Subject: Folding spraying drone for small and mid-sized farms

Hello,

We sell farm equipment online and want to add a battery-powered spraying drone that folds for transport. Our customers treat rice, vines and vegetables on plots too wet or steep for a tractor. We expect to sell 20,000 a year.

It must carry 20 litres (20 kg) and spray at least 4 litres a minute over a strip at least 3.5 m wide. It should hold its height over uneven crops by itself and show the pilot the way ahead. Tips must be standard ISO 10625 flat-fan tips with a 15 mm flange, which farmers already own.

It has to fly on the pack we already sell: 51.8 V, 18 Ah, 200 A at most, 6.4 kg, with a body 238 x 72 mm and 238 mm tall, and its connector under an overhang at the head. One charge must empty a full tank with a third left over. With the pack but no liquid, the machine should stay under 31 kg, so that two people can lift it into a van.

We ship on 1,200 x 1,000 mm pallets. Folded, the drone and its carton must stay inside the pallet's edges, and the drone must be no more than 850 mm high. Most of our returns are transport damage, so nothing should knock about on the road. One person must unfold it, and take out the tank and the battery, without tools. A broken blade should be a customer's job with one hand tool.

The filler needs at least 80 mm of clear opening for a bucket. The machine works at up to 40 °C in its own spray mist and is hosed down every evening.

Our target is 2,800 euros to make, without the battery.

Regards,
Product management

## Design

## What 20 litres asks of the rotors

The empty machine is budgeted at 21.3 kg. With the 6.4 kg pack that makes 27.7 kg, and 47.7 kg with a full tank. The load cases are:

- **Laden hover:** 47.7 kg on all rotors.
- **Full thrust of one rotor:** estimated at 13.5 kgf (132 N), still to be measured.
- **Transport:** folded arms jolting on a pallet or in a van.

| Choice | Taken | Rejected, and why |
|---|---|---|
| Rotors | Six of 838 mm, 7.95 kgf each in hover | Four of the same: 11.9 of 13.5 kgf at the same mass, 13% in reserve. Eight: a third more motors, controllers and arms to pay for |
| Tank | Between two beams, through the frame | Hung under the beams: 20 L on 274 x 170 mm is 430 mm tall, about 50 mm off the ground, with no room for a radar |
| Nose and tail arms | Fold sideways and down | Folded level: 414 + 65 mm from the centreline is 958 mm over both, with 21 mm a side left for carton and foam |
| Arm lock | Tapered screw sleeve | Over-centre latch: quicker, but needs readjusting as it wears |
| Frame ends | Moulded shells | Laid-up carbon: lighter, but hand work on 40,000 ends a year does not suit the price |

## Folding onto a pallet

The front side arms sit at 573 mm and the rear ones at 462 mm, so the two pairs fold past each other. Folded, each side motor lies 440 mm from the middle, and its pod reaches 65 mm further: 1,010 mm overall. The rear blades trail 28° outboard to pass under the front arms, which makes them the widest point at about 890 mm. The rear arms fold first.

Side arms snap into rubber-lined jaws on the beams. Nose and tail arms hang on rubber buffers by their own weight. On a rough road they would swing off them, so a hook-and-loop strap, 25 mm wide, ties each back to a rail. The nose arm needs the longer one: 57 mm round the rail, 250 mm across to the motor mount, about 110 mm round that and 120 mm to grip itself, 537 mm in all. Both are therefore 550 mm long. In flight they stay rolled up on the rails.

## Arms that open without play

Full thrust puts 132 N x 0.665 m = 88 N m on a side hinge. A 6 mm pin guides the fold. When open, two half-cones meet and a sleeve on an M42 x 2 thread draws them together. Nine turns free the arm. Three spare turns take up 0.9 mm of wear on the cone's diameter, and an O-ring stops the sleeve running back. It isn't shown yet that the moulded sleeve bears the 88 N m without creeping at 40 °C: its stress must be worked out and the hinge load-tested warm.

The tubes are 35 x 32 mm carbon. At the root's mouth the stress is 132 N x 581 mm / 1,268 mm³ = 60 MPa. Aluminium of that size would also carry it, but adds about 0.56 kg over six arms. Carbon is therefore spent here and nowhere else.

## Rotor drive

| | Needed | Available |
|---|---|---|
| Hover | 5.5 x 7.95 / 13.5 = 3.2 N m | 3 N m rated: exceeded by 8% with a full tank. It needs a motor of higher rated torque, or the maker's proof that this one stands the overload; motor heat at 40 °C is to be tested |
| Peak | 5.5 N m at 3,400 rpm = 1.96 kW | 2.4 kW motor |
| Hover current, six motors | 120 A | 200 A pack |

Drive is direct, so there is no gearbox to seal. Two 6001 bearings carry the 132 N thrust, far below their static rating of about 2.4 kN each. The side motors lean 5° about their tubes. In hover that gives 78 N x sin 5° x 0.93 m = 6.3 N m of yaw each, twice the drag torque, and the rotation directions are chosen so that both act the same way.

## A frame around the tank

Two 40 x 1.5 mm aluminium beams, 292 mm apart inside, join the front and rear yokes. With three rotors at full thrust on one end, each beam sees about 104 N m, relief from the weights ignored: 104,000 / 1,683 mm³ = 62 MPa, low for 6061-T6, which yields at about 240 MPa and stands about 95 MPa in fatigue. The rivet holes lie at mid-height, where bending stress is least.

The tank's shoulders rest on four seats on the beams. Its outlet finds a funnel as it is lowered, so no hose has to be undone. The neck is 91 mm clear. Ramped ribs lead the battery onto its connector, and a thumb catch holds it.

## Getting liquid to the crop

Eight 110-015 tips pass about 0.59 L/min each at 3 bar, 4.7 L/min in all. Each of four pumps, rated 1.5 L/min, feeds two tips. The tips hang in pairs under the side arms, the outermost 1.66 m apart, and the fans and downwash widen the strip. A radar under the tank measures height; a camera looks over the nose motor.

## Materials and processes at 20,000 a year

| Pieces | Material | Process and what it asks |
|---|---|---|
| Yokes, walls, battery bay, sleeves | PA6-GF30 | Injection moulded; ribs and draft; steel bushes take the arm screws' clamp |
| Blades | PA6-GF50 | Injection moulded; more glass, against flutter |
| Hinges, motor mounts, bases, bells, tees | Aluminium A380 | Die-cast; bores, seats, cross holes and threads are machined |
| Beams, legs, rails, drop tubes | Aluminium 6061-T6 | Sawn and drilled in a jig, anodised |
| Skids; hubs | Aluminium 7075-T6 | Sawn tube; milled bar |
| Tank | HDPE | Blow moulded, 2 mm wall |
| Pod covers, radome | PC | Injection moulded |
| Nozzle bodies and caps | Acetal | Moulded, threads turned |
| Feet, buffers, jaw liners | EPDM | Moulded rubber |

All six arms share one root, sleeve, motor mount and motor. That means 120,000 of each a year from one set of tools, which serves the price as much as the moulded frame does.

The main bought parts are motor sets, carbon tubes, bearings, pumps, flow meter, radar unit, camera, radio link, antennas, valves and spray tips.

## Wires and hoses past the hinges

A heavy pair runs through the right beam from the rear power board to the front one and carries 3 x 20 + 2.8 = 63 A in hover. The data bus runs through the left beam. Each arm's supply and bus pass the hinge pin and run through the tube to a controller under the motor. Hoses run outside; the front ones have a 385 mm bow at the hinge that pays out as the arm folds.

For wash-down, each pod has a foam gasket, a rubber boot, bungs round the motor leads and a breather membrane. The motor drains outward over the closed pod.

## Building and repairing it

1. Fit tees, tank seats, jaws and legs to the beams; join the two sides with the rails, each with its rolled strap.
2. Fit the electrics to the yoke walls, then bond and rivet the walls to the beams.
3. Build each arm complete at the bench and screw it into its yoke.
4. Plug in the arm leads and close the yokes.
5. Add battery bay, pumps, radar and hoses, then tank and battery.
6. Fit the blades last.

Two M6 screws of one size free a rotor's blades. Changing an arm means opening a yoke and cutting potted plugs free, so that is workshop work.

## Check against the brief

| Target | Verdict |
|---|---|
| 20 L, 20 kg | Met; about 21.5 L to the brim, estimated |
| Under 31 kg with pack | Met on the budget: 27.7 kg |
| 4 L/min | Met by calculation: 4.7 L/min at 3 bar |
| 3.5 m strip | To be tested in flight |
| Holds height, shows the way | Radar and camera fitted; to be tested |
| Standard tips; given pack | Tips met: the holder takes the 15 mm flange with 0.3 mm of play. The bay fits a 238 x 72 mm pack with 0.15 mm a side, but the pack's tolerance, shoulders, catch notch, pilot holes and data contacts are assumed; bay and socket must be matched to a real pack |
| A third of the charge left | By calculation 20 L takes 4.3 min, or 8.5 of 18 Ah at 120 A; to be tested |
| Pallet 1,200 x 1,000, 850 high | Met: about 1,010 x 890 x 760 mm |
| Nothing knocks about | Missed in part: jaws hold the side arms and straps the nose and tail arms, but nothing holds the blades and the tank. The packing must hold them in shipping; in a van they can move. Before release both need a hold that is fastened by hand, which the model doesn't have. Still to be worked out: a strap to their own tube would pull the rear blades out of the 28° that takes them past the front arms, and one over the tank must clear the filler cap and the front blades' tips |
| Unfolding, tank and battery without tools | Met: sleeves, straps and battery catch work by hand, and the tank lifts out |
| Blade change with one tool | Met: one hex key; the screws need fresh thread locker |
| 80 mm filler | Met: 91 mm |
| 40 °C, mist, hosing | Open for the motors, 8% over their rated torque when laden; the rest to be tested |
| 2,800 euros | Not costed; parts, tools and labour must be priced before release. Served by the moulded frame, the shared arm parts and carbon in the tubes only |

Weak spots that remain:

- **Blade flutter:** moulded blades are cheap but soft. In warm PA6-GF30, flutter is estimated to begin at 3,700 rpm, 9% above peak speed. That is too close for a blade that could be thrown at someone, so the blades are in PA6-GF50. Taken as half as stiff again and 15% heavier, it raises the figure by √(1.5 / 1.15) = 1.14 to about 4,200 rpm, 24% above peak. That is an estimate too: before release the blades must pass a spin test.
- **Peak power:** a 40 A controller passes 2.07 kW at 51.8 V, barely above the 1.96 kW the shaft needs. Full thrust is there only on a fresh pack. The thrust left on a low pack must be worked out and shown to be enough. If it isn't, the controller needs a higher current rating and the motor more rpm per volt: at 75 rpm/V, 3,400 rpm takes 45 V before any losses.
- **Pack limit:** six controllers could together draw 240 A, so the flight control is set to hold the pack's whole current to 200 A, including the 2.8 A for pumps, radar and radio. That leaves 197 A for the rotors, or 33 A each when all six pull at once.

design.py (build123d, millimetres) builds the pieces and their assembly, and ends with product, the parts list, where each made piece names the folder of its shop programs. Its other words: bodies: what moves as one, the first standing still; joins: how the copies of a body hold; joints: a tree, each at 0 in the pose drawn; stops: copies that meet at the end of a range; order: each copy with the way it comes from, and how far; show: about six seconds of the product at work; limbs: a latch, tab or flap that bends as part of its piece; carries: the load of its use; yearly: how many are made in a year; spec: the ratings, loads, sizes and flows of such a product; drives: what moves each axis; tools: tool points with their payload; balances: it walks, flies, swims or balances; harnesses: wires and cables with their ends, holds and runs, cut to length. Part 1 of 4:

FILE: design.py
"""Six-rotor folding crop sprayer, 20 litres. X to the right, Y to the nose, Z up from the skids."""

from collections import namedtuple
from functools import cache
from math import atan, atan2, cos, degrees, hypot, pi, radians, sin, tan

from build123d import *


# General
DRAFT = 1
DIE_DRAFT = 1.5
BOARD_T, BOARD_CORNER = 1.6, 2
CLEAR = {3: 3.4, 4: 4.5, 5: 5.5, 6: 6.6}
PILOT = {2.2: 1.75, 2.9: 2.3, 4.2: 3.3}
RIVET_HOLE, RIVET_GRIP = 4.1, 5
SQUEEZE = 0.5  # of flat seals, bungs and pushed-on rubber feet

# Arms
TUBE_D, TUBE_WALL, TUBE_START, TUBE_END = 35, 1.5, 24, -46
SIDE_PIN_X, SIDE_PIN_Y, SWEEP, RISE, SIDE_LENGTH = 205, 225, 19, 1, 665
END_PIN_Y, END_LENGTH = 274, 414
FRONT_Z, REAR_Z, TAIL_Z = 573, 462, 513
NOSE_Z = 545
MOTOR_LEAN = 5
BUNG_T = 5
FRONT_FOLD, REAR_FOLD = 107, 105
END_FOLD, END_SLANT = 86, 72  # nose and tail fold sideways and down

# Arm hinge: X along the arm from the pin, Z along the pin, folding toward -Y
PIN_D, PIN_LENGTH, PIN_SEAT = 6, 50, 5.97
BUSH_D, BUSH_LENGTH, BUSH_FLANGE = 8, 8, 12
ROOT_D, ROOT_END, EAR_IN, EAR_OUT = 42, 84, 11, 17
CHEEK, CHEEK_END, STUB_BACK = EAR_OUT + 1.3, 20.5, -36.5
CONE_START, CONE_END, CONE_R0, CONE_R1 = 24, 47, 24.5, 22.7
TUBE_SEAT = TUBE_D + 0.15  # bored straight; a jig clocks the tube by its rivet hole while the bond cures
SLEEVE_START, SLEEVE_LENGTH, SLEEVE_PITCH, SLEEVE_TRAVEL, SLEEVE_THREAD, ROOT_THREAD = 30, 50, 2, 18, 23, 33  # three spare turns take up 0.9 on the cone's diameter
LOCK_RING_X, LOCK_RING = 49, (41, 2.5)  # its friction keeps the sleeve from running back
SPINE, STUB_BOSS = 27.5, 6
LIMITER_D, LIMITER_HEAD, LIMITER_T = 10, 14, 1  # bonded steel bushes take the screws' clamp and spread the arm's moment into the yoke
STUB_X, STUB_Z = (-27, 12), 7.5
STUB_SCREWS = [(x, z) for x in STUB_X for z in (-STUB_Z, STUB_Z)]
FLANGE_BACK, FLANGE_T = -32, 5
FLANGE_SCREWS = [(y, z) for y in (-31, 31) for z in (-15, 15)]
BUFFER_Y, BUFFER_SIZE, BUFFER_PEG = -34, (19, 26), 6  # from the pin, toward the fold
LOBE_RIB_Y, LOBE_RIB_Z, LOBE_RIB_H, LOBE_RIB_T = (-7, -37), 17.2, (12, 3), 4.8  # gussets take the blow of an arm that is let fall

# Motor and pod: from where the motor's axis meets the tube's, X outward
MOUNT_TOP, MOUNT_T, POD_RIM, POD_FLOOR, POD_WALL = 44, 3, 29, -38, 2
POD_ROWS = [(POD_FLOOR, 90, 54, 14), (5, 116, 76, 20), (22, 127, 118, 50), (POD_RIM, 129, 122, 52)]  # z, length, width, corner
POD_SCREWS = [(0, -50), (0, 50)]
POD_GAP, POD_GASKET_W, POD_NOTCH, POD_STUD, POD_VENT_X, BOOT_X = 1, 4.5, 41, 8.4, 24, -63
GUTTERS, DRAIN_R, LEAD_HOLE, LEAD_SLEEVE = (10, 100, 190, 280), (24, 43), 7.6, 5.6  # the motor drains outward, over the sealed pod
MOUNT_SLOTS, MOUNT_DRAINS = (-107, -101.5, -96), ((-136, 24), (-77, 24))
BRACE_X, BRACE_T, BRACE_H = -51.2, 4.5, 11.5  # a cross wall and four ribs carry the rotor's moment from the dish into the saddle
DISH_RIB_Y, DISH_RIB_END, DISH_RIB_H = [11 * (k - 1.5) for k in range(4)], -23, 3.5  # the ribs run on low, over the speed controller
CLAMP_X, CLAMP_LENGTH, TAIL_END, MOUNT_RIVET_X = -90, 52, -182, -165
CLAMP_SCREWS = [(CLAMP_X + x, y) for x in (-19, 19) for y in (-23.5, 23.5)]
MOTOR_PCD, HUB_PCD = 50, 28
BEARING_ID, BEARING_OD, BEARING_W, SPACER_W = 12, 28, 8, 5  # 6001-2RS/C3
BEARING_TOP = MOUNT_TOP + 2 * BEARING_W + SPACER_W
SHAFT_FOOT, SHAFT_SEAT, BEARING_SEAT = MOUNT_TOP + 0.3, 12.01, 27.98  # the retainer clamps both inner rings; m5 and N7
STATOR_D, STATOR_BORE, STATOR_Z, STATOR_H, SLOTS, POLES = 100, 70, 54, 15, 36, 42
AIR_GAP, MAGNET_T = 0.5, 2
RING_BORE = STATOR_D + 2 * (AIR_GAP + MAGNET_T)
BELL_D, RING_Z, RING_H, BELL_TOP, SPIGOT_H = 108, 52, 21, 77, 2.5
RING_SEAM, SEAM_DEPTH = 3, 0.5
BASE_D, BASE_RIM, BASE_TOP, LIP_D = 106, 50, 67, 24
COLLAR_D, SHAFT_HEAD, RETAINER_T = 16, 15, 1.2
PHASES, LEAD_OUTS = ([(43 * cos(radians(a)), 43 * sin(radians(a))) for a in angles] for angles in ((-22, 0, 22), (60, 73, -60)))  # on board and stator
ESC_SIZE, ESC_Z = (96, 62), 36
ESC_SCREWS = [(x, y) for x in (-40, 10) for y in (-26.5, 26.5)]
HEAT_PAD_X, HEAT_PAD, HEAT_GAP = 29, (11, 50), 1
LENS_SIZE, LENS_POSTS, LENS_DEPTH = (16, 30), 12.5, 8.5
LAMP_SIZE, LAMP_HOLE, LAMP_SCREWS = (17, 32), 2.4, [(0, -LENS_POSTS), (0, LENS_POSTS)]

# Propeller
PROP_D, PROP_PITCH, PIVOT_R = 838, 229, 35
CAMBER, CHORD_ANGLE = 0.05, 1.5  # the pitch is that of the underside; the chord stands this much steeper
HUB_T, HUB_W, HUB_D, PLATE_T, BLADE_ROOT_T, BLADE_ROOT_D, WASHER_T, WASHER_D, BLADE_BUSH_D = 9, 26, 40, 3, 6.5, 30, 1, 24, 10
HUB_TOP = BELL_TOP + HUB_T
BLADE_STACK = BLADE_ROOT_T + 2 * WASHER_T
BLADE_GAP = BLADE_STACK + 0.7  # a wave washer sets the blade's friction
BLADE_LAND = 0.9
BLADE_ROWS = [(40.5, 27.5, 6.3, 0), (64, 33, 6.3, 0), (85, 44, 6.3, 0.5), (110, 61, 6.3, 0.9), (140, 70, 6.3, 1), (180, 68, 6.3, 1), (225, 61, 6, 1), (275, 53, 5.1, 1),
              (325, 44, 4, 1), (370, 35, 3, 1), (400, 26, 2.2, 1), (413, 17, 1.7, 1), (PROP_D / 2, 7, 1.3, 1)]  # radius, chord, thickness, share of the pitch angle

# Spray boom, in the pod's frame
DROP_D, DROP_TOP, BAR_TOP, DROP_BOLT, SOCKET_FACE = 20, -23, -250, 16, 14.3
NOZZLE_X = (0, -270)
NOZZLE_D, NOZZLE_PITCH, NOZZLE_STEM, RING_T, BARB_Z, BARB_REACH = 20, 1.5, 22.5, 8, 10, 26
NOZZLE_BORE, TAIL_THREAD, CAP_MOUTH = 13, 12, 12
TIP_FLANGE, TIP_NOSE, TIP_FLATS = 15, 10.6, 8  # ISO 10625 flat-fan tip
HOLDER_D, HOLDER_T, KEY_W, KEY_STEP = 18.2, 1.5, 2, 30  # the holder passes the cap's thread and keys the tip to the stem
NOZZLE_FLOOR = -NOZZLE_STEM - 4 - HOLDER_T
VALVE_Y, VALVE_INLET, VALVE_OUTLET = 28, 30, 18
HOSE_D = 8
CLIP_X, CLIP_RISE = -48, 6  # on the front yoke, from the hinge pin

# Frame
WALL_Y, WALL_T, YOKE_T, RIB_T = 194, 4, 4, 3.6
YOKE_Y = WALL_Y + WALL_T
HUB_Y, WAIST_Y = END_PIN_Y + FLANGE_BACK, 234
Yoke = namedtuple("Yoke", "rows side_z end_z dip fold screws gussets tie pilots")  # rows: x, underside, top, lower and upper bevel; dip: the side pins' slant; gussets: their far ends; tie: x, z and slant of a side arm's harness; pilots: x of the wall's lower and upper pegs
REAR = Yoke(((42, 476, 548, 9, 9), (54, 475, 558, 9, 14), (74, 474, 558, 10, 16), (92, 472, 543, 11, 17), (134, 454, 534, 12, 18),
             (166, 432, 527, 13, 21), (200, 432, 504, 13, 19), (220, 432, 492, 13, 13), (250, 432, 492, 13, 13)),
            REAR_Z, TAIL_Z, 3, REAR_FOLD, ((52, 549), (52, 482), (100, 475.5), (96, 535.5), (126, 465), (128, 528.5), (151, 524), (153, 449), (196, 499)),
            ((134, 531), (141, 454), (166, 436)), (126, 485, -24), (113, 80))
FRONT = Yoke(((62, 474, 622, 10, 12), (92, 474, 616, 12, 10), (134, 474, 616, 12, 9), (178, 474, 616, 13, 11), (196, 506, 612, 24, 12), (215, 541, 607, 13, 13), (250, 542, 603, 13, 13)),
             FRONT_Z, NOSE_Z, 0, FRONT_FOLD, ((30, 480.5), (90, 480.5), (139, 480.5), (195, 518), (112, 609.5), (137, 609.5), (169, 609.5)),
             ((124, 613), (155, 613), (129, 492), (200, 541)), (126, 565, 24), (37.4, 77))
BEAM_X, BEAM_Z, BEAM_D, BEAM_WALL, BEAM_SOCKET = 166, 500, 40, 1.5, 34
BEAM_RIVETS = (BEAM_SOCKET / 2 - WALL_Y, WALL_Y - BEAM_SOCKET / 2)
FIT, BEAM_FIT, SOCKET_T = 0.1, 0.35, 3.4  # play of a bolted socket, glue gap on the beams' raw tube, and the sockets' wall
HUB_RIB_X, HUB_RIB = 40, 20  # carry the nose and tail arms' bending into the yoke's top and bottom
MID_Y = -8
CLAW_Y, HOOK_Y = -135, 146
LINER_T, LINER_ARC = 3, 212  # the rubber reaches past the tube's middle and holds a folded arm
HOSE_EYE, BEAM_PORT, TIE_RISE = (-16, -32), 32, 9.5

# Landing gear
SKID_X, SKID_Z, SKID_D, SKID_LENGTH, FOOT_D, FOOT_LENGTH, FOOT_GRIP = 254, 14, 14, 600, 28, 88, 50
LEG_D, LEG_FOOT_Y, LEG_TOP_Y, LEG_LOW, LEG_HIGH = 22, 154, 86, 15, 28
RAIL_D, RAIL_Z, RAIL_GAP = 18, 190, 18
SKID_TEE, BEAM_TEE, RAIL_TEE = 52, 62, 42  # reach of each branch
SKID_RUN, TEE_RUN = 58, 40
TEE_BOLT, BRANCH_FIT = 12, 0.25  # the bolt's place from the branch's mouth, and the play of its drilled bore
SKID_BOLT = 21
LEG_WALL, SKID_WALL, RAIL_WALL, DROP_WALL = 1.5, 2.5, 1, 1
STRAP_X, STRAP_D, STRAP_W = -80, 42, 25  # rolled up on the rails in flight; they tie back the folded nose and tail arms
LEG_FOOT, LEG_TOP = Vector(SKID_X, LEG_FOOT_Y, SKID_Z), Vector(BEAM_X, LEG_TOP_Y, BEAM_Z)
LEG_WAY, LEG_SPAN = (LEG_TOP - LEG_FOOT).normalized(), (LEG_TOP - LEG_FOOT).length
RAIL_END = LEG_FOOT + LEG_WAY * ((RAIL_Z - SKID_Z) / LEG_WAY.Z)

# Tank, about its own middle plane
TANK_Y, TANK_WALL, TANK_FLOOR, TANK_SHOULDER, TANK_ROOF, HANDLE_Z, SUMP_Z = 12, 2, 235, 525, 698, 733, 225
FILLER_X, FILLER_Z, FILLER_TILT, FILLER_D, FILLER_PITCH = -155, 724, 30, 106, 6
CAP_D, CAP_SKIRT, CAP_SEAL = 122, 20, 2
NECK_D, NECK_BORE, NECK_THREAD_Z, CAP_PLAY, SEAL_BORE = 101.6, 91, -14, 0.4, 88
VENT_D, VENT_BORE = 16, 6
TANK_WAIST, TANK_PLAY, RIDGE_X, RIDGE_R, RIDGE_W, SEAT_LENGTH = 137, 2.5, 143.5, 12, 21, 32
SEAT_Y = [TANK_Y + side * (RIDGE_W + SEAT_LENGTH + 1) / 2 for side in (-1, 1)]
COLLAR_RIVETS = (CLAW_Y, MID_Y - LEG_TOP_Y, *SEAT_Y, MID_Y + LEG_TOP_Y, HOOK_Y)  # each sets a collar's place and angle on the beam
TANK_STUD, TANK_BLEND, TANK_FOOT_H, GROOVE_Y = 20, 2, 47, -76
TANK_FEET = [(x, y) for x in (-102, 102) for y in (-52, 52)]
OUTLET_D, SPIGOT_D, SPIGOT_LENGTH, SPIGOT_RING = 25, 20, 30, 25
FUNNEL_D, FUNNEL_Z, FUNNEL_TOP = 55, 207, 221.5

# Battery
BATTERY_W, BATTERY_T, BATTERY_Y, BATTERY_FLOOR, BATTERY_TOP = 238, 72, -132, 338, 576
BAY_FLOOR, BAY_TOP, BAY_T, BAY_FOOT = 480, 538, 3, 4
BAY_GAP, GUIDE_PLAY, GUIDE_X, GUIDE_Y = 4.5, 0.15, 109, 21  # ramped ribs lead the pack in
BAY_FRONT = BATTERY_Y + BATTERY_T / 2 + BAY_GAP
CATCH_W, CATCH_T, CATCH_ROOT, CATCH_TOP = 40, 2.9, 492, 568
CATCH_BITE, CATCH_PLAY, CATCH_RAKE, CATCH_SWING = 3, 0.3, 10, 4.5  # the raked teeth draw in under load
BAY_SCREWS, INSERT_D = [(x, z) for x in (-134, 134) for z in (498, 512)], 5.6
STUD_X, STUD_D, SOCKET_Y, SOCKET_TOP, PILOT_X = 24, 10, -183, 530, 38
SOCKET_SCREWS = [(x, z) for x in (-36, 36) for z in (TAIL_Z - 8, TAIL_Z + 8)]
DATA_X, DATA_Z = 28, 485  # holes in the rear wall for the leads of socket and level gauge
GAUGE_Z, GAUGE_SCREW_X, GAUGE_LENGTH = 486, 22, 190
GAUGE_T, GAUGE_KNEE, GAUGE_FOOT = 5, 110, 12  # the arm stands clear of a full tank's bulge; free, its foot reaches 4 further

# Radar
RADAR_D, RADAR_FLOOR, RADAR_TOP, RADOME_T, RADOME_BAND = 142, 48, 163, 2.5, 12
BRACKET_TOP, BRACKET_T = RAIL_Z - RAIL_D / 2, 3
RADAR_POSTS = [(x, y) for x in (-22, 22) for y in (-48, 48)]
RAIL_BOLT_X, RADAR_GLAND_X, SCANNER_PCD, RADOME_SCREW_Z = 22, 46, 76, 152
RECEIVER_SCREW_X, RECEIVER_BARB_Z, RECEIVER_REACH = 21, 192, 34

# Pumps and electronics
PUMP_X, PUMP_Y, PUMP_FLOOR, PUMP_TOP, PUMP_SCREW_X, PUMP_SCREW_Z = (-102, -34, 34, 102), 166, 338, 452, 20, 392
PUMP_IN_Y, PUMP_OUT_Y, MANIFOLD_Z, MANIFOLD_END = 152, 180, 320, 116
PUMP_PLATE_T = 4
SUCTION_D, SUCTION_BORE = 10.5, 7.5  # the hose goes over these spigots under ear clamps, but is drawn from their tips
MANIFOLD_TOP = 32
PLATE_SCREWS = [(x, 490) for x in (-116, -62, 62, 116)]
METER_Z, METER_W, METER_H, METER_SCREW_X, METER_IN_Y = 432, 156, 48, 68, 240
METER_IN_X, METER_OUT_Y = (-62, -22, 22, 62), (208, 234)
POWER_SIZE, POWER_STAND = (150, 46), 5
POWER_SCREWS = [(x, z) for x in (-42, 42) for z in (-18, 18)]
POST_BUSH, TRUNK_BUSH, TERMINAL_H, TERMINAL_PROUD = (STUD_D, 13), (7.5, 10), 5, 0.2  # shank and head of the soldered copper bushes, which keep the laminate out of the clamp
SPRING_WASHER_T, LUG_T = 1.2, 1
RADIO_X, RADIO_Z, RADIO_SIZE, RADIO_SCREW_X = 12, 596, (56, 30, 14), 33
RADIO_SINK = (52, 13)  # a boss of the avionics case reaches through the front wall and takes the radio's heat
CASE_Z, CASE_W, CASE_H, CASE_DEPTH, CASE_T, CASE_STAND, LID_T = 559, 210, 110, 34, 2.5, 7, 3
GASKET_T, FOAM_T, LID_STOP = 2, 3, 7.4  # foam gaskets, fitted and free; the lid's feet set the squeeze
LID_VENT = (-11, 20, 9)
CASE_CORNERS = [(x, z) for x in (-98, 98) for z in (-48, 48)]
CASE_SCREWS = [(x, z) for x in (-95, 95) for z in (-24, 8)]
CASE_PORTS, PORT_D = [(-78, 28), (78, 28)], 18
GROMMET_X, GROMMET_DEPTH = (-75, -45, -15, 15, 45, 75), 12
SPRAY_SIZE, SPRAY_Z = (176, 40), -15
SPRAY_SCREWS = [(x, 15) for x in (-83, -28, 28, 83)]
FLIGHT_SIZE, FLIGHT_Z = (116, 42), 29
FLIGHT_SCREWS, DAMPER_HOLE, DAMPER_T = [(x, z) for x in (-52, 52) for z in (-15, 15)], 4.6, 2.5
CAMERA_Z, CAMERA_SCREW_X, CAMERA_RISE = 590, 30, 72  # it looks over the nose motor
RTK_X, RTK_Y, RTK_Z = 156, 216, 616

# Sockets on the boards, and currents in a laden hover
ESC_SUPPLY, ESC_BUS, ESC_LAMP = (-14, 0), (-25, 5), (22, 27)
POWER_ARM, POWER_ARM_BUS = {-1: (-66, -9), 0: (0, 0), 1: (66, -9)}, {-1: (-51, -8), 0: (11, 0), 1: (51, -8)}
POWER_TRUNK, POWER_LINK, POWER_FEED, POWER_FEED_BUS, POWER_AUX = ((53, 15.5), (67, 7)), (-56, 12), (-28, -17), (-13, -17), (5, -17)
SPRAY_FEED, SPRAY_BUS, SPRAY_LINK = (-72, 4), (-58, 8), (-28, 4)
FLIGHT_LINK, FLIGHT_RADIO, FLIGHT_COAX = (-24, -15), (38, -15), (52, 6)
MOTOR_AMPS, PUMP_AMPS, FEED_AMPS, RADIO_AMPS, FLIGHT_AMPS, METER_AMPS = 20, 0.5, 2.5, 0.3, 0.35, 0.2

CUT = Mode.SUBTRACT
X, Y, Z = Vector(1, 0, 0), Vector(0, 1, 0), Vector(0, 0, 1)
SIDES = (-1, 1)


# Features

def slope(angle):
    return tan(radians(angle))


def facing(x=0, y=0, z=0, way=Z):
    """A work plane at a point, looking one way."""
    way = Vector(way).normalized()
    across = Y if abs(way.X) > 0.9 else X
    return Plane((x, y, z), x_dir=across - way * across.dot(way), z_dir=way)


def round_about(diameter, count, first=0):
    return [(diameter / 2 * cos(radians(first + 360 * k / count)), diameter / 2 * sin(radians(first + 360 * k / count))) for k in range(count)]


def outline(on, points, corner=0):
    """A closed sketch through points."""
    face = Face(Wire.make_polygon([(u, v, 0) for u, v in points]))
    face = face if face.normal_at().Z > 0 else Face(Wire.make_polygon([(u, v, 0) for u, v in reversed(points)]))
    return on * (face.fillet_2d(corner, face.vertices()) if corner else face)


def panel(on, width, height, corner):
    return outline(on, [(u * width / 2, v * height / 2) for u, v in ((-1, -1), (1, -1), (1, 1), (-1, 1))], corner)


def feature(solid, on, mode):
    """Adds or cuts a feature on one work plane, or as a pattern on several."""
    add([solid.transform_shape(plane.reverse_transform) for plane in (on if isinstance(on, list) else [on])], mode=mode)


def turned(profile, on=Plane.XY, mode=Mode.ADD, arc=360):
    """Revolves a profile of (radius, height) about the plane's normal."""
    feature(Solid.revolve(Face(Wire.make_polygon([(r, 0, z) for r, z in profile])), arc, Axis.Z), on, mode)


def peg(on, diameter, length, draft=0, mode=Mode.ADD):
    """A round boss that narrows away from its plane."""
    turned([(0, 0), (diameter / 2, 0), (diameter / 2 - length * slope(draft), length), (0, length)], on, mode)


def bore(on, diameter, depth, draft=0):
    peg(on, diameter, depth, draft, CUT)


def ring(inside, outside, length, on=Plane.XY, mode=Mode.ADD):
    turned([(inside / 2, 0), (outside / 2, 0), (outside / 2, length), (inside / 2, length)], on, mode)


def pad(on, width, height, corner, length, draft=0, mode=Mode.ADD):
    """A rounded block that narrows away from its plane."""
    foot, less = panel(Plane.XY, width, height, corner), length * slope(draft)
    head = panel(facing(z=length), width - 2 * less, height - 2 * less, corner and max(corner - less, 0.3))
    feature(Solid.make_loft([foot.outer_wire(), head.outer_wire()], ruled=True) if draft else Solid.extrude(foot, Z * length), on, mode)


def rib(foot, toe, way, high, low, thick=RIB_T):
    """A drafted rib between two points, falling from one height to the other."""
    along = (toe - foot).normalized()
    across = way.cross(along)

    def section(point, height, inward):
        less = height * slope(0.7)
        top = point + way * height + along * inward * 2 * less
        return Wire.make_polygon([point - across * thick / 2, point + across * thick / 2, top + across * (thick / 2 - less), top - across * (thick / 2 - less)])

    add(Solid.make_loft([section(foot, high, 1), section(toe, low, -1)], ruled=True))


def holes(spots, depth, draft=0):
    """Holes of several sizes: (work plane, diameter)."""
    for size in sorted({d for _, d in spots}):
        bore([on for on, d in spots if d == size], size, depth, draft)


def collar(on, inside, outside, length, draft=DRAFT):
    """A band round a tube, drafted both ways from its middle."""
    half, less = length / 2, length / 2 * slope(draft)
    turned([(0, -half), (outside / 2 - less, -half), (outside / 2, 0), (outside / 2 - less, half), (0, half)], on)
    turned([(0, -half), (inside / 2 + 0.7 * less, -half), (inside / 2, 0), (inside / 2 + 0.7 * less, half), (0, half)], on, CUT)


def drafted_ends(start, end, on=Plane.XY, draft=DIE_DRAFT):
    """Trims both ends of a piece that lies along the plane's X and is parted across its Y."""
    less = 40 * slope(draft)
    extrude(outline(on, [(start, 0), (start + less, -40), (end - less, -40), (end, 0), (end - less, 40), (start + less, 40)]), 60, both=True, mode=Mode.INTERSECT)


def filler_thread(turns):
    """The neck's buttress thread, which starts on the Y axis."""
    root, crest, z = NECK_D / 2 - 0.3, FILLER_D / 2, NECK_THREAD_Z
    section = outline(Plane.YZ, [(root, z - 0.7), (crest, z - 0.4), (crest, z + 0.5), (root, z + 1.7)])
    path = Edge.make_helix(FILLER_PITCH, turns * FILLER_PITCH, NECK_D / 2).rotate(Axis.Z, 90).translate(Z * z)
    add(Solid.sweep(section, Wire([path]), is_frenet=True))


def plain_ring(inside, outside, length):
    with BuildPart() as piece:
        ring(inside, outside, length)
    return piece.part


def tube(diameter, wall, length, drilled):
    """A tube along Z; its holes are (work plane, diameter, depth)."""
    with BuildPart() as piece:
        ring(diameter - 2 * wall, diameter, length)
        for hole in drilled:
            bore(*hole)
    return piece.part


def cross_hole(diameter, z, way=X, size=CLEAR[4], depth=None):
    return facing(0, 0, z, way).offset(-diameter / 2), size, depth or diameter


# Standard parts

def make_screw(kind, d, length):
    """Socket cap (ISO 4762), button head (ISO 7380) or pan-head tapping screw."""
    tip, point = (0.1 * d, 0.8 * d) if kind == "TAPPING" else (0.38 * d, 0.12 * d)
    if kind == "ISO4762":
        r, h = {3: 5.5, 4: 7, 5: 8.5}[d] / 2, d
        head = [(r, 0), (r, 0.9 * h), (0.9 * r, h)]
    elif kind == "ISO7380":
        r, h = {3: 5.7, 4: 7.6, 5: 9.5, 6: 10.5}[d] / 2, 0.55 * d
        head = [(r, 0), (r, 0.15 * h), (0.9 * r, 0.4 * h), (0.48 * r, h)]
    else:
        r, h = 0.95 * d, 0.83 * d
        head = [(r, 0), (r, 0.58 * h), (0.66 * r, h)]
    with BuildPart() as screw:
        turned([(0, -length), (tip, -length), (d / 2, point - length), (d / 2, 0), *head, (0, h)])
        with BuildSketch(Plane.XY.offset(h)):
            RegularPolygon((0.39 if kind == "ISO4762" else 0.31) * d, 6, major_radius=False)
        extrude(amount=-0.55 * h, mode=CUT)
    return screw.part


def make_nut(d, flats, height, insert=0):
    with BuildPart() as nut:
        with BuildSketch():
            RegularPolygon(flats / 2, 6, major_radius=False)
        extrude(amount=height)
        if insert:
            peg(facing(z=height), 0.94 * flats, insert, 15)
        bore(Plane.XY, d, height + insert)
    return nut.part


def make_rivet():
    with BuildPart() as rivet:
        turned([(1.2, 1.7), (2.7, 1.4), (4.2, 0.6), (4.2, 0), (2, 0), (2, -RIVET_GRIP), (2.9, -RIVET_GRIP - 1.6), (2.2, -RIVET_GRIP - 4), (1.2, -RIVET_GRIP - 4)])
    return rivet.part


def make_hinge_pin():
    with BuildPart() as pin:
        peg(Plane.XY, PIN_D, PIN_LENGTH)
        chamfer(pin.edges().filter_by(GeomType.CIRCLE), 0.6)
    return pin.part


def make_hinge_bush():
    with BuildPart() as bush:
        ring(PIN_D + 0.05, BUSH_FLANGE, 1)
        ring(PIN_D + 0.05, BUSH_D, BUSH_LENGTH - 1, facing(way=-Z))
    return bush.part


def make_bearing_inner():
    return plain_ring(BEARING_ID, 17.1, BEARING_W)


def make_bearing_outer():
    with BuildPart() as outer:
        ring(23.5, BEARING_OD, BEARING_W)
        ring(17.3, 24, BEARING_W - 0.6, facing(z=0.3))  # seals
    return outer.part


def make_o_ring(inside, cord):
    with BuildPart() as seal:
        Torus((inside + cord) / 2, cord / 2)
    return seal.part


def make_headed_bush(inside, shank, length, head, height):
    """The head stands on the XY plane, and the shank hangs under it."""
    with BuildPart() as bush:
        turned([(inside / 2, -length), (shank / 2 - 0.3, -length), (shank / 2, 0.3 - length), (shank / 2, 0), (head / 2, 0), (head / 2, height), (inside / 2, height)])
    return bush.part


def make_limiter(length):
    return make_headed_bush(5.1, LIMITER_D - 0.1, length, LIMITER_HEAD, LIMITER_T)


def make_terminal(inside, shank, head):
    return make_headed_bush(inside, shank, BOARD_T + TERMINAL_PROUD, head, TERMINAL_H)


def make_membrane():
    with BuildPart() as patch:
        peg(Plane.XY, 12, 0.4)
    return patch.part


def make_blanking_plug():
    with BuildPart() as plug:
        turned([(0, -1), (6, -1), (6, 0), (POD_STUD / 2, 0), (POD_STUD / 2, POD_WALL), (5.2, POD_WALL), (3.8, POD_WALL + 2), (0, POD_WALL + 2)])
    return plug.part


def make_damper():
    with BuildPart() as damper:
        ring(3, DAMPER_HOLE, BOARD_T + 2 * DAMPER_T)
        ring(3, 7, DAMPER_T, [Plane.XY, facing(z=DAMPER_T + BOARD_T)])
    return damper.part


def make_hose_clip():
    with BuildPart() as clip:
        pad(Plane.XY, 16, 20, 3, CLIP_RISE - HOSE_D / 2 - 0.5)
        ring(HOSE_D, HOSE_D + 3, 8, facing(-4, 0, CLIP_RISE, X))
    return clip.part


def make_tie_saddle():
    with BuildPart() as saddle:
        pad(Plane.XY, 14, 12, 2, TIE_RISE)
        pad(facing(0, -6, TIE_RISE - 3, Y), 5.4, 2.4, 0, 12, mode=CUT)
    return saddle.part


def make_grommet():
    with BuildPart() as grommet:
        turned([(2.6, -4), (5.5, -4), (5.5, -CASE_T), (4, -CASE_T), (4, 0), (5.5, 0), (5.5, 1.5), (2.6, 1.5)])
    return grommet.part


# Arm hinge

def cone_radius(x):
    return CONE_R0 + (CONE_R1 - CONE_R0) * (x - CONE_START) / (CONE_END - CONE_START)


def make_arm_root(drilled=True):
    """Bonded on the tube: a fork on the pin, half of the locking cone, and the M42 x 2 thread."""
    r = ROOT_D / 2
    with BuildPart() as cone:
        turned([(r - 1, CONE_START), (CONE_R0, CONE_START), (CONE_R1, CONE_END), (r - 1, CONE_END)], Plane((0, 0, 0), x_dir=Z, z_dir=X), arc=180)
        drafted_ends(CONE_START + 0.1, CONE_END - 0.1)
    with BuildPart() as root:
        groove = [(r, LOCK_RING_X - 1.7), (LOCK_RING[0] / 2, LOCK_RING_X - 1.4), (LOCK_RING[0] / 2, LOCK_RING_X + 1.4), (r, LOCK_RING_X + 1.7)]
        turned([(0, -12), (r - 0.5, -12), (r - 0.5, CHEEK_END + 1), (r, CONE_START - 1), *groove, (r, ROOT_END - 1.2), (r - 1.2, ROOT_END), (0, ROOT_END)], Plane.YZ)
        extrude(outline(facing(z=-25), [(-9.5, 0), (-7, -7.5), (CONE_START, -22), (90, -22), (90, 22), (CONE_START, 22), (-7, 7.5)]), 50, mode=Mode.INTERSECT)
        pad([facing(3, 0, ear * (EAR_OUT + 5), Y * side) for ear in SIDES for side in SIDES], 36, 10, 0, 25, -DIE_DRAFT, CUT)  # the ears' outer faces
        pad([facing(2, way=Y * side) for side in SIDES], 38, 2 * EAR_IN, 0, 25, -DIE_DRAFT, CUT)  # cable way
        add(cone.part)
        seat, mouth = (TUBE_SEAT / 2 - stock for stock in ((0, 0) if drilled else (0.9, 0.25)))
        turned([(0, 20), (EAR_IN - 0.3, 20), (EAR_IN - 0.3, CONE_START - 2), (EAR_IN + 2, TUBE_START), (seat, TUBE_START), (mouth, ROOT_END - 0.7), (mouth + 0.7, ROOT_END), (0, ROOT_END)], Plane.YZ, CUT)
        if drilled:
            bore(facing(z=-20), BUSH_D, 40)
    return root.part


def stub_fork(back, drilled, lean=0):
    """Opens a stub toward the folding side, which leaves two cheeks for the pin and a half-round tongue."""
    extrude(outline(facing(z=-30), [(back, -12), (5, -11), (CONE_START - 4, 0.1), (CONE_END + 1, 0.1 + lean), (CONE_END + 1, -30), (back, -30)]), 60, Z, mode=CUT)
    if drilled:
        bore(facing(z=-30), PIN_SEAT, 60)


def make_side_stub(drilled=True):
    """Fixed half of a side hinge; its flat spine is bolted inside the yoke"""
    r = ROOT_D / 2 + 0.05
    half = [(-21, CHEEK + 21 * slope(DIE_DRAFT)), (0, CHEEK), (12.5, CHEEK - 0.3), (19, 11.5), (r + 0.2, 5)]
    with BuildPart() as stub:
        turned([(0, STUB_BACK - 1), (CONE_R0, STUB_BACK - 1), (CONE_R0, CONE_START), (CONE_R1, CONE_END), (0, CONE_END)], Plane.YZ)
        drafted_ends(STUB_BACK, CONE_END - 0.1)
        pad(facing(-6, 18, way=Y), 56, 27, 4, SPINE - 18, 5)
        extrude(outline(Plane.YZ.offset(CHEEK_END), half + [(y, -z) for y, z in reversed(half)]), 60, -X, mode=CUT)
        bore(Plane.YZ.offset(CHEEK_END - 0.5), 2 * r, 30)
        stub_fork(STUB_BACK - 1, drilled)
        if drilled:
            bore([facing(x, SPINE, z, -Y) for x, z in STUB_SCREWS], 5, 12)
    return stub.part


def make_end_stub(drilled=True):
    """Fixed half of the nose and tail hinges, slanted on its flange; a lobe carries the buffer."""
    face, draft, bed, slant = FLANGE_BACK + FLANGE_T, 0.7, ROOT_D + 0.1, Rot(-END_SLANT, 0, 0)
    with BuildPart() as room:
        peg(facing(CHEEK_END, way=-X), bed - 0.2, CHEEK_END - face, draft)
        for side in SIDES:
            cheek = [(x, side * (CHEEK + x * slope(draft))) for x in (face, CHEEK_END)] + [(CHEEK_END, side * 30), (face, side * 30)]
            extrude(outline(Plane.XZ, cheek), 30, both=True, mode=CUT)
        peg(Plane.YZ.offset(CHEEK_END), bed, 30)
    with BuildPart() as stub:
        turned([(0, face), (CONE_R0 + 1.5, face), (CONE_R0, CONE_START), (CONE_R1, CONE_END), (0, CONE_END)], Plane.YZ)
        add(room.part, mode=CUT)
        stub_fork(face, drilled, 0.5)
        pad(Plane(slant * Plane.YZ.offset(FLANGE_BACK).location), 78, 54, 12, FLANGE_T, 3)
        peg(facing(FLANGE_BACK, BUFFER_Y + 13, 0, X), 52, FLANGE_T, 3)
        for side in SIDES:
            rib(*(Vector(face, y, side * LOBE_RIB_Z) for y in LOBE_RIB_Y), X, *LOBE_RIB_H, LOBE_RIB_T)
        bore(facing(FLANGE_BACK, BUFFER_Y, 0, X), BUFFER_PEG + 0.3, FLANGE_T, 2)
        holes([(Plane(slant * at(FLANGE_BACK, y, z, X)), d) for y, z, d in [(0, 0, 31), *((*spot, CLEAR[5] + 0.4) for spot in FLANGE_SCREWS)]], FLANGE_T, 2)
    return stub.part


def make_fold_buffer():
    """A rubber saddle on which the cone of the folded nose or tail arm lands"""
    on = facing(FLANGE_BACK + FLANGE_T, BUFFER_Y, 0, X)
    with BuildPart() as buffer:
        pad(on, *BUFFER_SIZE, 4, 8, 2)
        peg(on.reverse(), BUFFER_PEG - 0.1, FLANGE_T - 1, 2)
        turned([(0, 0), (cone_radius(0), 0), (CONE_R1, CONE_END), (0, CONE_END)], Plane((0, 0, 0), x_dir=Z, z_dir=X.rotate(Axis.Z, -END_FOLD)), CUT)
    return buffer.part


def make_lock_sleeve():
    """Screws along the root; its taper draws root and tongue together, and its throat runs on the lock ring."""
    taper, step, threaded = CONE_END + 1 - SLEEVE_START, 23, SLEEVE_LENGTH - SLEEVE_THREAD
    mouth, throat = cone_radius(SLEEVE_START + 0.5), cone_radius(SLEEVE_START + taper)
    with BuildPart() as sleeve:
        turned([(mouth + 0.5, 0), (27.6, 0), (27, step), (24.8, step + 5), (24.3, SLEEVE_LENGTH - 1.5), (23.2, SLEEVE_LENGTH),
                (ROOT_D / 2, SLEEVE_LENGTH), (ROOT_D / 2, threaded), (throat - 0.1, threaded - 1.5), (throat, taper), (mouth, 0.5)])
        pad([Plane(Rot(0, 0, 30 * k) * Pos(25.1, 0, step)) for k in range(12)], 3.4, 4, 1, SLEEVE_LENGTH - step - 5, 1.5)
    return sleeve.part


def make_arm_tube(length):
    return tube(TUBE_D, TUBE_WALL, length + TUBE_END - TUBE_START, [cross_hole(TUBE_D, TUBE_END - MOUNT_RIVET_X, X, RIVET_HOLE, 4)])


def make_tube_bung():
    """Seals the tube's outer end and grips the harness; the braid ends in its bore, where neutral-cure silicone fills the gaps between the wires"""
    return plain_ring(9.7, TUBE_D - 2 * TUBE_WALL + 2 * SQUEEZE, BUNG_T)


# Motor

def make_motor_base():
    """Carries both bearings under a lip, and the stator on a ring."""
    floor, seat = MOUNT_TOP + 2.5, STATOR_BORE / 2 - 0.02
    with BuildPart() as base:
        turned([(BEARING_OD / 2 + 0.4, MOUNT_TOP), (BASE_D / 2, MOUNT_TOP), (BASE_D / 2 - 0.2, BASE_RIM), (BASE_D / 2 - 2, BASE_RIM), (BASE_D / 2 - 2.3, floor),
                (seat + 1.9, floor), (seat + 1.5, STATOR_Z), (seat, STATOR_Z), (seat, BASE_TOP - 0.5), (seat - 0.5, BASE_TOP), (seat - 2, BASE_TOP), (seat - 2.8, floor),
                (17.4, floor), (16.6, BASE_TOP), (LIP_D / 2, BASE_TOP), (LIP_D / 2, BEARING_TOP), (BEARING_SEAT / 2, BEARING_TOP), (BEARING_SEAT / 2, MOUNT_TOP + 0.4)])
        pad([Plane(Pos(x, y, floor) * Rot(0, 0, 45 + 90 * k)) for k, (x, y) in enumerate(round_about(MOTOR_PCD, 4, 45))], 18, 2.8, 0, 7, 3)
        peg([facing(x, y, floor) for k, (x, y) in enumerate(round_about(MOTOR_PCD, 4, 45))], 8.5, 7.5, 3)
        bore([facing(x, y, MOUNT_TOP) for k, (x, y) in enumerate(round_about(MOTOR_PCD, 4, 45))], 4, 10)
        bore([facing(x, y, MOUNT_TOP) for x, y in LEAD_OUTS], 7, 2.5, 3)
        bore([Plane(Rot(0, 0, angle) * Pos(r, 0, MOUNT_TOP)) for angle in GUTTERS for r in DRAIN_R], 5, 2.5, 3)
    return base.part


def make_stator():
    """Wound stator"""
    with BuildPart() as stator:
        with BuildSketch():
            Circle(STATOR_D / 2)
            Circle(STATOR_D / 2 - 1.2, mode=CUT)
            with PolarLocations(STATOR_D / 2, SLOTS, 180 / SLOTS):
                Rectangle(4, 2, mode=CUT)
            with PolarLocations(43.5, SLOTS):
                Rectangle(12, 3.4)
            Circle(38.5)
            Circle(STATOR_BORE / 2, mode=CUT)
        extrude(amount=STATOR_H)
        with Locations((0, 0, STATOR_H / 2)), PolarLocations(43.7, SLOTS):
            Box(9, 6.4, STATOR_H + 5)  # coils
        peg([facing(x, y, -2, -Z) for x, y in LEAD_OUTS], LEAD_SLEEVE, STATOR_Z - 2 - MOUNT_TOP + MOUNT_T)  # sleeved ends of the winding
    return stator.part


def make_magnets():
    """Arc magnets on their spacing comb"""
    with BuildPart() as magnets:
        ring(RING_BORE - 2 * MAGNET_T, RING_BORE - 0.04, STATOR_H + 1)
        with Locations((0, 0, STATOR_H / 2)), PolarLocations(RING_BORE / 2, POLES):
            Box(6, 1.4, STATOR_H, mode=CUT)
    return magnets.part


def make_flux_ring():
    with BuildPart() as band:
        ring(RING_BORE, BELL_D, RING_H)
        ring(BELL_D - 2 * SEAM_DEPTH, BELL_D, RING_SEAM, facing(z=RING_H - RING_SEAM), CUT)
    return band.part


def make_bell():
    r, rim, web, spigot = BELL_D / 2, RING_Z + RING_H, BELL_TOP - 2.5, RING_BORE / 2 - 0.02
    with BuildPart() as bell:
        turned([(BEARING_ID / 2, BEARING_TOP), (COLLAR_D / 2, BEARING_TOP), (10, BEARING_TOP + 4), (10.3, web), (spigot - 2.2, web), (spigot - 1.9, rim - SPIGOT_H),
                (spigot - 0.4, rim - SPIGOT_H), (spigot, rim - SPIGOT_H + 0.4), (spigot, rim), (r, rim), (r - 0.1, BELL_TOP - 0.6), (r - 0.7, BELL_TOP), (BEARING_ID / 2, BELL_TOP)])
        peg([facing(x, y, web, -Z) for x, y in round_about(HUB_PCD, 4, 45)], 8.6, 6.5, 3)
        bore([facing(x, y, BELL_TOP, -Z) for x, y in round_about(HUB_PCD, 4, 45)], 4, 9)
        bore([facing(x, y, web) for x, y in round_about(70, 8)], 17, 2.5, 3)
    return bell.part


def make_motor_shaft():
    """Pressed into the bell; its head centres the hub"""
    r, seat, head = SHAFT_SEAT / 2, BEARING_TOP - SHAFT_FOOT, BELL_TOP - SHAFT_FOOT
    top, pilot = head + SHAFT_HEAD, COLLAR_D / 2 - 0.02
    with BuildPart() as shaft:
        turned([(0, 0), (r - 0.5, 0), (r, 0.5), (r, seat), (r + 0.02, seat + 0.5), (r + 0.02, head), (pilot, head), (pilot, top - 2), (pilot - 2, top), (0, top)])
        bore(Plane.XY, 5, 12)
        bore(Plane.XY, 4.2, 15)
    return shaft.part


def make_bearing_spacer():
    return plain_ring(LIP_D, BEARING_OD - 0.2, SPACER_W)


def make_shaft_spacer():
    return plain_ring(BEARING_ID + 0.1, COLLAR_D, SPACER_W)


# Propeller

def make_hub():
    with BuildPart() as hub:
        with BuildSketch() as plan:
            SlotCenterToCenter(2 * PIVOT_R, HUB_W)
            Circle(HUB_D / 2)
            fillet(plan.vertices().filter_by_position(Axis.X, -HUB_D / 2, HUB_D / 2).filter_by(lambda v: abs(abs(v.Y) - HUB_W / 2) < 0.01), 8)
        extrude(amount=HUB_T)
        bore(Plane.XY, COLLAR_D, HUB_T)
        bore([facing(x, y) for x, y in round_about(HUB_PCD, 4, 45)], CLEAR[4], HUB_T)
        bore([facing(side * PIVOT_R) for side in SIDES], 6, HUB_T)
    return hub.part


def make_hub_plate():
    with BuildPart() as plate:
        with BuildSketch():
            RectangleRounded(2 * PIVOT_R + HUB_W, HUB_W, HUB_W / 2 - 1)
            Circle(6, mode=CUT)
            with GridLocations(2 * PIVOT_R, 0, 2, 1):
                Circle(CLEAR[6] / 2, mode=CUT)
        extrude(amount=PLATE_T)
    return plate.part


def camber_line(row, hand, t):
    """The middle of one blade section, from leading (0) to trailing edge (1); hand is 1 for a rotor that turns anticlockwise."""
    radius, chord, _, share = row
    pitch = share * (atan(PROP_PITCH / (2 * pi * radius)) + radians(CHORD_ANGLE))
    way, ahead = Vector(0, hand * cos(pitch), sin(pitch)), 0.5 - 0.12 * share
    return X * (radius - PIVOT_R) + way * chord * (ahead - t) + Z * (CAMBER * chord * share * 4 * t * (1 - t))


def blade_section(row, hand):
    half = (row[2] - BLADE_LAND) / 2
    shape = [(0, 0), (0.08, 0.62), (0.33, 1), (0.68, 0.68), (1, 0)]
    upper, lower = ([camber_line(row, hand, t) + Z * side * (BLADE_LAND / 2 + half * full) for t, full in shape] for side in (1, -1))
    along = [0, 0.14, 0.38, 0.7, 1]
    return Wire([Edge.make_spline(upper, parameters=along), Edge.make_line(upper[-1], lower[-1]), Edge.make_spline(lower, parameters=along), Edge.make_line(lower[0], upper[0])])


def make_blade(hand):
    with BuildPart() as blade:
        add(Solid.make_loft([blade_section(row, hand) for row in BLADE_ROWS], ruled=True))
        collar(Plane.XY, BLADE_BUSH_D + 0.2, BLADE_ROOT_D, BLADE_ROOT_T, 2)
    return blade.part


def make_blade_spring():
    """A wave washer, 1.7 high when free, that presses with 45 N; drawn 0.2 into the hub plate"""
    rims = [Edge.make_spline([(x, y, 0.3 - 0.3 * cos(k * pi / 4)) for k, (x, y) in enumerate(round_about(d, 16))], periodic=True) for d in (BLADE_BUSH_D + 0.5, WASHER_D)]
    with BuildPart() as spring:
        add(Solid.extrude(Face.make_surface_from_curves(*rims), Z * 0.3))
    return spring.part


def make_blade_bush():
    return plain_ring(6.2, BLADE_BUSH_D, BLADE_GAP)

# Pod

def make_motor_mount(drilled=True):
    """A dish under the motor that cools the speed controller, a saddle on the tube, and a long tail."""
    r, under = TUBE_D / 2, MOUNT_TOP - MOUNT_T
    _, length, width, corner = POD_ROWS[-1]
    clamp_end = CLAMP_X - CLAMP_LENGTH / 2
    with BuildPart() as pockets:
        for x, long, wide, top in ((CLAMP_X - 12, 20, 34, 40), (CLAMP_X + 12, 20, 34, 40), (-134, 28, 24, 36), (MOUNT_RIVET_X, 26, 24, 36)):
            pad(facing(x, 0, top, -Z), long, wide, 3, top - (14 if wide > 30 else 18), 2)
        bore(facing(TAIL_END, way=X), TUBE_D + 7, 130)
    with BuildPart() as hollow:
        loft([panel(facing(z=POD_RIM), length - 6, width - 6, corner - 3), panel(facing(z=under), BASE_D + 1, BASE_D - 1, BASE_D / 2 - 3)], ruled=True)
        pad(facing(BRACE_X, 0, under, -Z), BRACE_T, width, 0, BRACE_H, 2, CUT)
        for end, height in ((BRACE_X, BRACE_H), (DISH_RIB_END, DISH_RIB_H)):
            pad([facing(end - length / 4, y, under, -Z) for y in DISH_RIB_Y], length / 2, BRACE_T, 1, height, 2, CUT)
    with BuildPart() as mount:
        loft([panel(facing(z=POD_RIM), length, width, corner), panel(facing(z=MOUNT_TOP), BASE_D + 3, BASE_D + 2, BASE_D / 2)], ruled=True)
        pad(facing(CLAMP_X, 0, 1), CLAMP_LENGTH, 42, 3, 39, DIE_DRAFT)
        pad(facing(-60, 0, POD_RIM), 16, TUBE_D, 0, 10.5, DIE_DRAFT)
        pad(facing(-65, 0, POD_RIM, -Z), 5, TUBE_D, 0, 21, DIE_DRAFT)
        pad(facing((TAIL_END + clamp_end + 4) / 2, 0, 11), clamp_end + 4 - TAIL_END, 31, 5, 25, DIE_DRAFT)
        extrude(outline(Plane.XZ.offset(-20), [(TAIL_END, 27), (TAIL_END + 22, 36.5), (TAIL_END, 36.5)]), 40, -Y, mode=CUT)
        peg([facing(x, y, 1) for x, y in CLAMP_SCREWS], 9.5, 11, 2)
        add(hollow.part, mode=CUT)
        add(pockets.part, mode=CUT)
        bore(facing(TAIL_END - 1, way=X), TUBE_D, 125)
        pad(facing(HEAT_PAD_X, 0, under, -Z), HEAT_PAD[0] + 1, HEAT_PAD[1] + 1, 2, under - ESC_Z - HEAT_GAP, 3)
        peg([facing(x, y, under, -Z) for x, y in ESC_SCREWS], 7.5, under - ESC_Z, 3)
        bore([facing(x, y, ESC_Z) for x, y in ESC_SCREWS], 3, MOUNT_TOP - ESC_Z)
        peg([facing(x, y, under + 1, -Z) for x, y in POD_SCREWS], 8, under + 1 - POD_RIM, 2)
        bore([facing(x, y, POD_RIM) for x, y in POD_SCREWS], 3, MOUNT_TOP - POD_RIM)
        bore([facing(x, y, 1) for x, y in CLAMP_SCREWS], 4, 11)
        bore(facing(z=under), LIP_D + 0.4, MOUNT_T, 3)
        bore([facing(x, y, under) for x, y in round_about(MOTOR_PCD, 4, 45)], CLEAR[4] + 0.3, MOUNT_T, 3)
        bore([facing(x, y, under) for x, y in LEAD_OUTS], LEAD_HOLE + 0.3, MOUNT_T, 3)
        pad([Plane(Rot(0, 0, angle) * Pos(DRAIN_R[0] + 17, 0, MOUNT_TOP - 1.2)) for angle in GUTTERS], 38, 3.4, 1.5, 1.2, -10, CUT)
        pad([facing(x, 0, 33) for x in MOUNT_SLOTS], 2.6, 50, 0, 7, -3, CUT)
        if drilled:
            bore([facing(x, -25, z, Y) for x, z in MOUNT_DRAINS], 4, 50)
            bore(facing(MOUNT_RIVET_X, 0, r - 2), RIVET_HOLE, 8)
    return mount.part


def make_clamp_cap(boom=False, drilled=True):
    """Draws the mount onto the tube; on the side arms it carries the boom's socket."""
    with BuildPart() as cap:
        peg(facing(CLAMP_X - CLAMP_LENGTH / 2, way=X), TUBE_D + 6, CLAMP_LENGTH)
        split(bisect_by=Plane.XY.offset(-1), keep=Keep.BOTTOM)
        drafted_ends(CLAMP_X - CLAMP_LENGTH / 2, CLAMP_X + CLAMP_LENGTH / 2, Plane.XZ)
        peg([facing(x, y, -1, -Z) for x, y in CLAMP_SCREWS], 11, 7, DIE_DRAFT)
        pad(facing(CLAMP_X, 0, -1, -Z), 50, 59, 6, 4, DIE_DRAFT)
        if boom:
            peg(facing(CLAMP_X, 0, -10, -Z), DROP_D + 8, 42, DRAFT)
            pad(facing(CLAMP_X, 0, -10, -Z), 11, 2 * SOCKET_FACE + 0.5, 1, 37, 0.5)
            bore(facing(CLAMP_X, 0, DROP_TOP, -Z), DROP_D + FIT, 30, -0.5)
            bore(facing(CLAMP_X, 0, DROP_TOP), DROP_D - 1.2, 12, 0.6)
            if drilled:
                bore(facing(CLAMP_X, -20, DROP_TOP - DROP_BOLT, Y), CLEAR[4], 40)
        bore(facing(CLAMP_X - CLAMP_LENGTH / 2, way=X), TUBE_D, CLAMP_LENGTH)
        bore([facing(x, y, -1, -Z) for x, y in CLAMP_SCREWS], CLEAR[4] + 0.4, 7, 2)
        bore([facing(x, y, -8, -Z) for x, y in CLAMP_SCREWS], 7.6, 12, -DRAFT)
    return cap.part


def pod_body(inset=0):
    rows = [(z + lift * inset, length - less * inset, width - less * inset, corner - inset)
            for (z, length, width, corner), lift, less in zip(POD_ROWS, (1, 0.6, 0.6, 0), (1.48, 1.72, 2, 2))]
    return Solid.make_loft([panel(facing(z=z), *sizes).outer_wire() for z, *sizes in rows], ruled=True)


def lens_plane():
    (z0, length0, *_), (z1, length1, *_) = POD_ROWS[:2]
    return facing((length0 + length1) / 4, 0, (z0 + z1) / 2, (z1 - z0, 0, (length0 - length1) / 2))


def pod_notch(x, more=0):
    return panel(facing(x, 0, POD_NOTCH / 2, X), POD_NOTCH + more, 2 * POD_NOTCH + more, (POD_NOTCH + more - 1) / 2)


def make_pod_cover():
    with BuildPart() as bosses:
        peg([facing(x, y, POD_RIM, -Z) for x, y in POD_SCREWS], 11, 30, -DRAFT)
        add(pod_body(POD_WALL / 2), mode=Mode.INTERSECT)
    with BuildPart() as cover:
        add(pod_body())
        add(pod_body(POD_WALL), mode=CUT)
        split(bisect_by=facing(z=POD_RIM - POD_GAP), keep=Keep.BOTTOM)  # the bosses set the gasket's squeeze
        add(bosses.part)
        bore([facing(x, y, POD_RIM - POD_WALL, -Z) for x, y in POD_SCREWS], 7, 30, -DRAFT)
        bore([facing(x, y, POD_RIM, -Z) for x, y in POD_SCREWS], CLEAR[3], POD_WALL)
        extrude(pod_notch(-70), 30, X, mode=CUT)
        extrude(panel(lens_plane().offset(-POD_WALL / 2), LENS_SIZE[0] + 0.2, LENS_SIZE[1] + 0.8, 4), 3, X, both=True, mode=CUT)
        bore(facing(z=POD_FLOOR), POD_STUD, POD_WALL)  # for the rod antenna's stud or a plug
        bore(facing(POD_VENT_X, 0, POD_FLOOR), 3, POD_WALL)  # breather
    return cover.part


def make_pod_gasket():
    _, length, width, corner = POD_ROWS[-1]
    with BuildPart() as gasket:
        pad(Plane.XY, length, width, corner, POD_GAP + SQUEEZE)
        pad(Plane.XY, length - 2 * POD_GASKET_W, width - 2 * POD_GASKET_W, corner - POD_GASKET_W, POD_GAP + SQUEEZE, mode=CUT)
        pad(facing(-length / 2), 30, POD_NOTCH + SQUEEZE, 0, POD_GAP + SQUEEZE, mode=CUT)
    return gasket.part


def make_pod_boot():
    """Closes the cover's notch round the tube"""
    top = POD_RIM + SQUEEZE / 2
    with BuildPart() as boot:
        extrude(pod_notch(BOOT_X, SQUEEZE), 20, X)
        extrude(outline(Plane.XZ, [(BOOT_X, -25), (TUBE_END, -25), (BOOT_X + 4, top), (BOOT_X, top)]), 30, both=True, mode=Mode.INTERSECT)
        bore(facing(BOOT_X, way=X), TUBE_D - SQUEEZE, 20)
    return boot.part


def make_lead_bung():
    return plain_ring(LEAD_SLEEVE - 0.1, LEAD_HOLE + SQUEEZE, MOUNT_T - 0.5)


def make_lamp_lens():
    with BuildPart() as lens:
        pad(facing(z=-POD_WALL), *LENS_SIZE, 4, POD_WALL + 0.5, 3)
        pad(facing(z=-POD_WALL, way=-Z), LENS_SIZE[0] + 5, LENS_SIZE[1] + 5, 4, 1.5, DRAFT)
        peg([facing(0, side * LENS_POSTS, -LENS_DEPTH) for side in SIDES], 4.8, LENS_DEPTH - POD_WALL - 1, -DRAFT)
        bore([facing(0, side * LENS_POSTS, -LENS_DEPTH) for side in SIDES], PILOT[2.2], 5.6, 0.5)
    return lens.part


def make_board(size, holes, hole=3.2):
    """A bare circuit board"""
    with BuildPart() as board:
        pad(Plane.XY, *size, BOARD_CORNER, BOARD_T)
        bore([facing(x, y) for x, y in holes], hole, BOARD_T)
    return board.part


def make_power_board():
    with BuildPart() as board:
        add(make_board(POWER_SIZE, POWER_SCREWS))
        bore([facing(side * STUD_X) for side in SIDES], POST_BUSH[0] + 0.2, BOARD_T)
        bore([facing(x, y) for x, y in POWER_TRUNK], TRUNK_BUSH[0] + 0.2, BOARD_T)
    return board.part


def make_speed_controller():
    with BuildPart() as board:
        add(make_board(ESC_SIZE, ESC_SCREWS))
        bore([facing(x, y) for x, y in PHASES + [(ESC_SUPPLY[0], ESC_SUPPLY[1] + side * 4.4) for side in SIDES]], 3, BOARD_T)
    return board.part


def make_heat_pad():
    with BuildPart() as sheet:
        pad(Plane.XY, *HEAT_PAD, 2, 1.2)  # squeezed to 1
    return sheet.part


# Spray boom

def drop_holes():
    return [cross_hole(DROP_D, z, Y) for z in (DROP_BOLT, DROP_TOP - BAR_TOP - DROP_BOLT)]


def make_drop_tube():
    return tube(DROP_D, DROP_WALL, DROP_TOP - BAR_TOP, drop_holes())


def make_crossbar(drilled=True):
    """A ribbed channel, open below, with a socket for the drop tube and an eye for each nozzle."""
    middle, span = sum(NOZZLE_X) / 2, NOZZLE_X[0] - NOZZLE_X[1]
    with BuildPart() as bar:
        pad(facing(middle, way=-Z), span - 16, 18, 0, 24, DRAFT)
        peg(facing(CLAMP_X, way=-Z), DROP_D + 8, 26, DRAFT)
        for x, side in zip(NOZZLE_X, SIDES):
            extrude(outline(Plane.XZ.offset(-20), [(x, -RING_T + 1), (x + side * 20, -RING_T + 1), (x + side * 40, -25), (x, -25)]), 40, -Y, mode=CUT)
            peg(facing(x, way=-Z), NOZZLE_D + 8, RING_T, DRAFT)
        for x, long in ((-45, 63), (-130, 52), (-184, 51), (-234, 45)):
            pad(facing(x, 0, -2.5, -Z), long, 12, 2, 24, -DRAFT, CUT)
        bore(facing(CLAMP_X, 0, -2.5, -Z), DROP_D + 1, 24, -DRAFT)
        peg(facing(CLAMP_X), DROP_D + 8, 28, DRAFT)
        pad(facing(CLAMP_X), 11, 2 * SOCKET_FACE + 0.25, 1, 24, 0.5)
        bore(facing(CLAMP_X), DROP_D + FIT, 28, -0.5)
        if drilled:
            bore(facing(CLAMP_X, -20, DROP_BOLT, Y), CLEAR[4], 40)
        bore([facing(x, way=-Z) for x in NOZZLE_X], NOZZLE_D + 0.1, RING_T, -0.5)
    return bar.part


def stem_notches():
    """The tip holder's keys take the pair of notches that lays the fan across the flight path"""
    pad([Plane(Rot(0, 0, turn + k * KEY_STEP) * Pos(TIP_FLANGE / 2 + 2.1, 0, -NOZZLE_STEM)) for turn in (0, 180) for k in (-1, 0, 1)], 4, KEY_W + 0.25, 0, 3.5, DRAFT, CUT)


def make_nozzle_body():
    """An elbow with an M6 port for the hose tail, and an M20 x 1.5 stem."""
    r = NOZZLE_D / 2
    with BuildPart() as body:
        turned([(0, -NOZZLE_STEM), (r - 0.8, -NOZZLE_STEM), (r, 0.8 - NOZZLE_STEM), (r, 0), (r + 1.1, 0), (r + 1.25, BARB_Z), (r + 0.8, 14), (7, 17), (0, 17)])
        peg(facing(z=BARB_Z, way=X), 11, BARB_REACH)
        bore(facing(z=-NOZZLE_STEM).rotated((0, 0, 90)), NOZZLE_BORE, NOZZLE_STEM + BARB_Z + 4, DRAFT)
        bore(facing(BARB_REACH, 0, BARB_Z, -X), 5, BARB_REACH)
        bore(facing(BARB_REACH, 0, BARB_Z, -X), 6, TAIL_THREAD)
        stem_notches()
    return body.part


def make_nozzle_cap():
    floor = NOZZLE_FLOOR
    with BuildPart() as cap:
        waist = -RING_T - 10
        pad([Plane((0, 0, waist), x_dir=(cos(k * pi / 4), sin(k * pi / 4), 0), z_dir=way) for k in range(4) for way in (Z, -Z)], 42, 3.6, 0, 13, DRAFT)
        turned([(0, floor - 1.5), (14, floor - 1.5), (17, floor + 3), (18, waist), (17.4, -RING_T - 4), (14.5, -RING_T - 1), (0, -RING_T - 1)], mode=Mode.INTERSECT)
        turned([(0, floor - 2.5), (12.7, floor - 2.5), (13.1, waist), (12.9, -RING_T), (0, -RING_T)])
        bore(facing(z=floor), NOZZLE_D, 30)
        bore(facing(z=floor - 2.5), CAP_MOUTH, 2.5)
    return cap.part


def make_nozzle_gasket():
    return plain_ring(8, TIP_FLANGE, 2 + SQUEEZE)
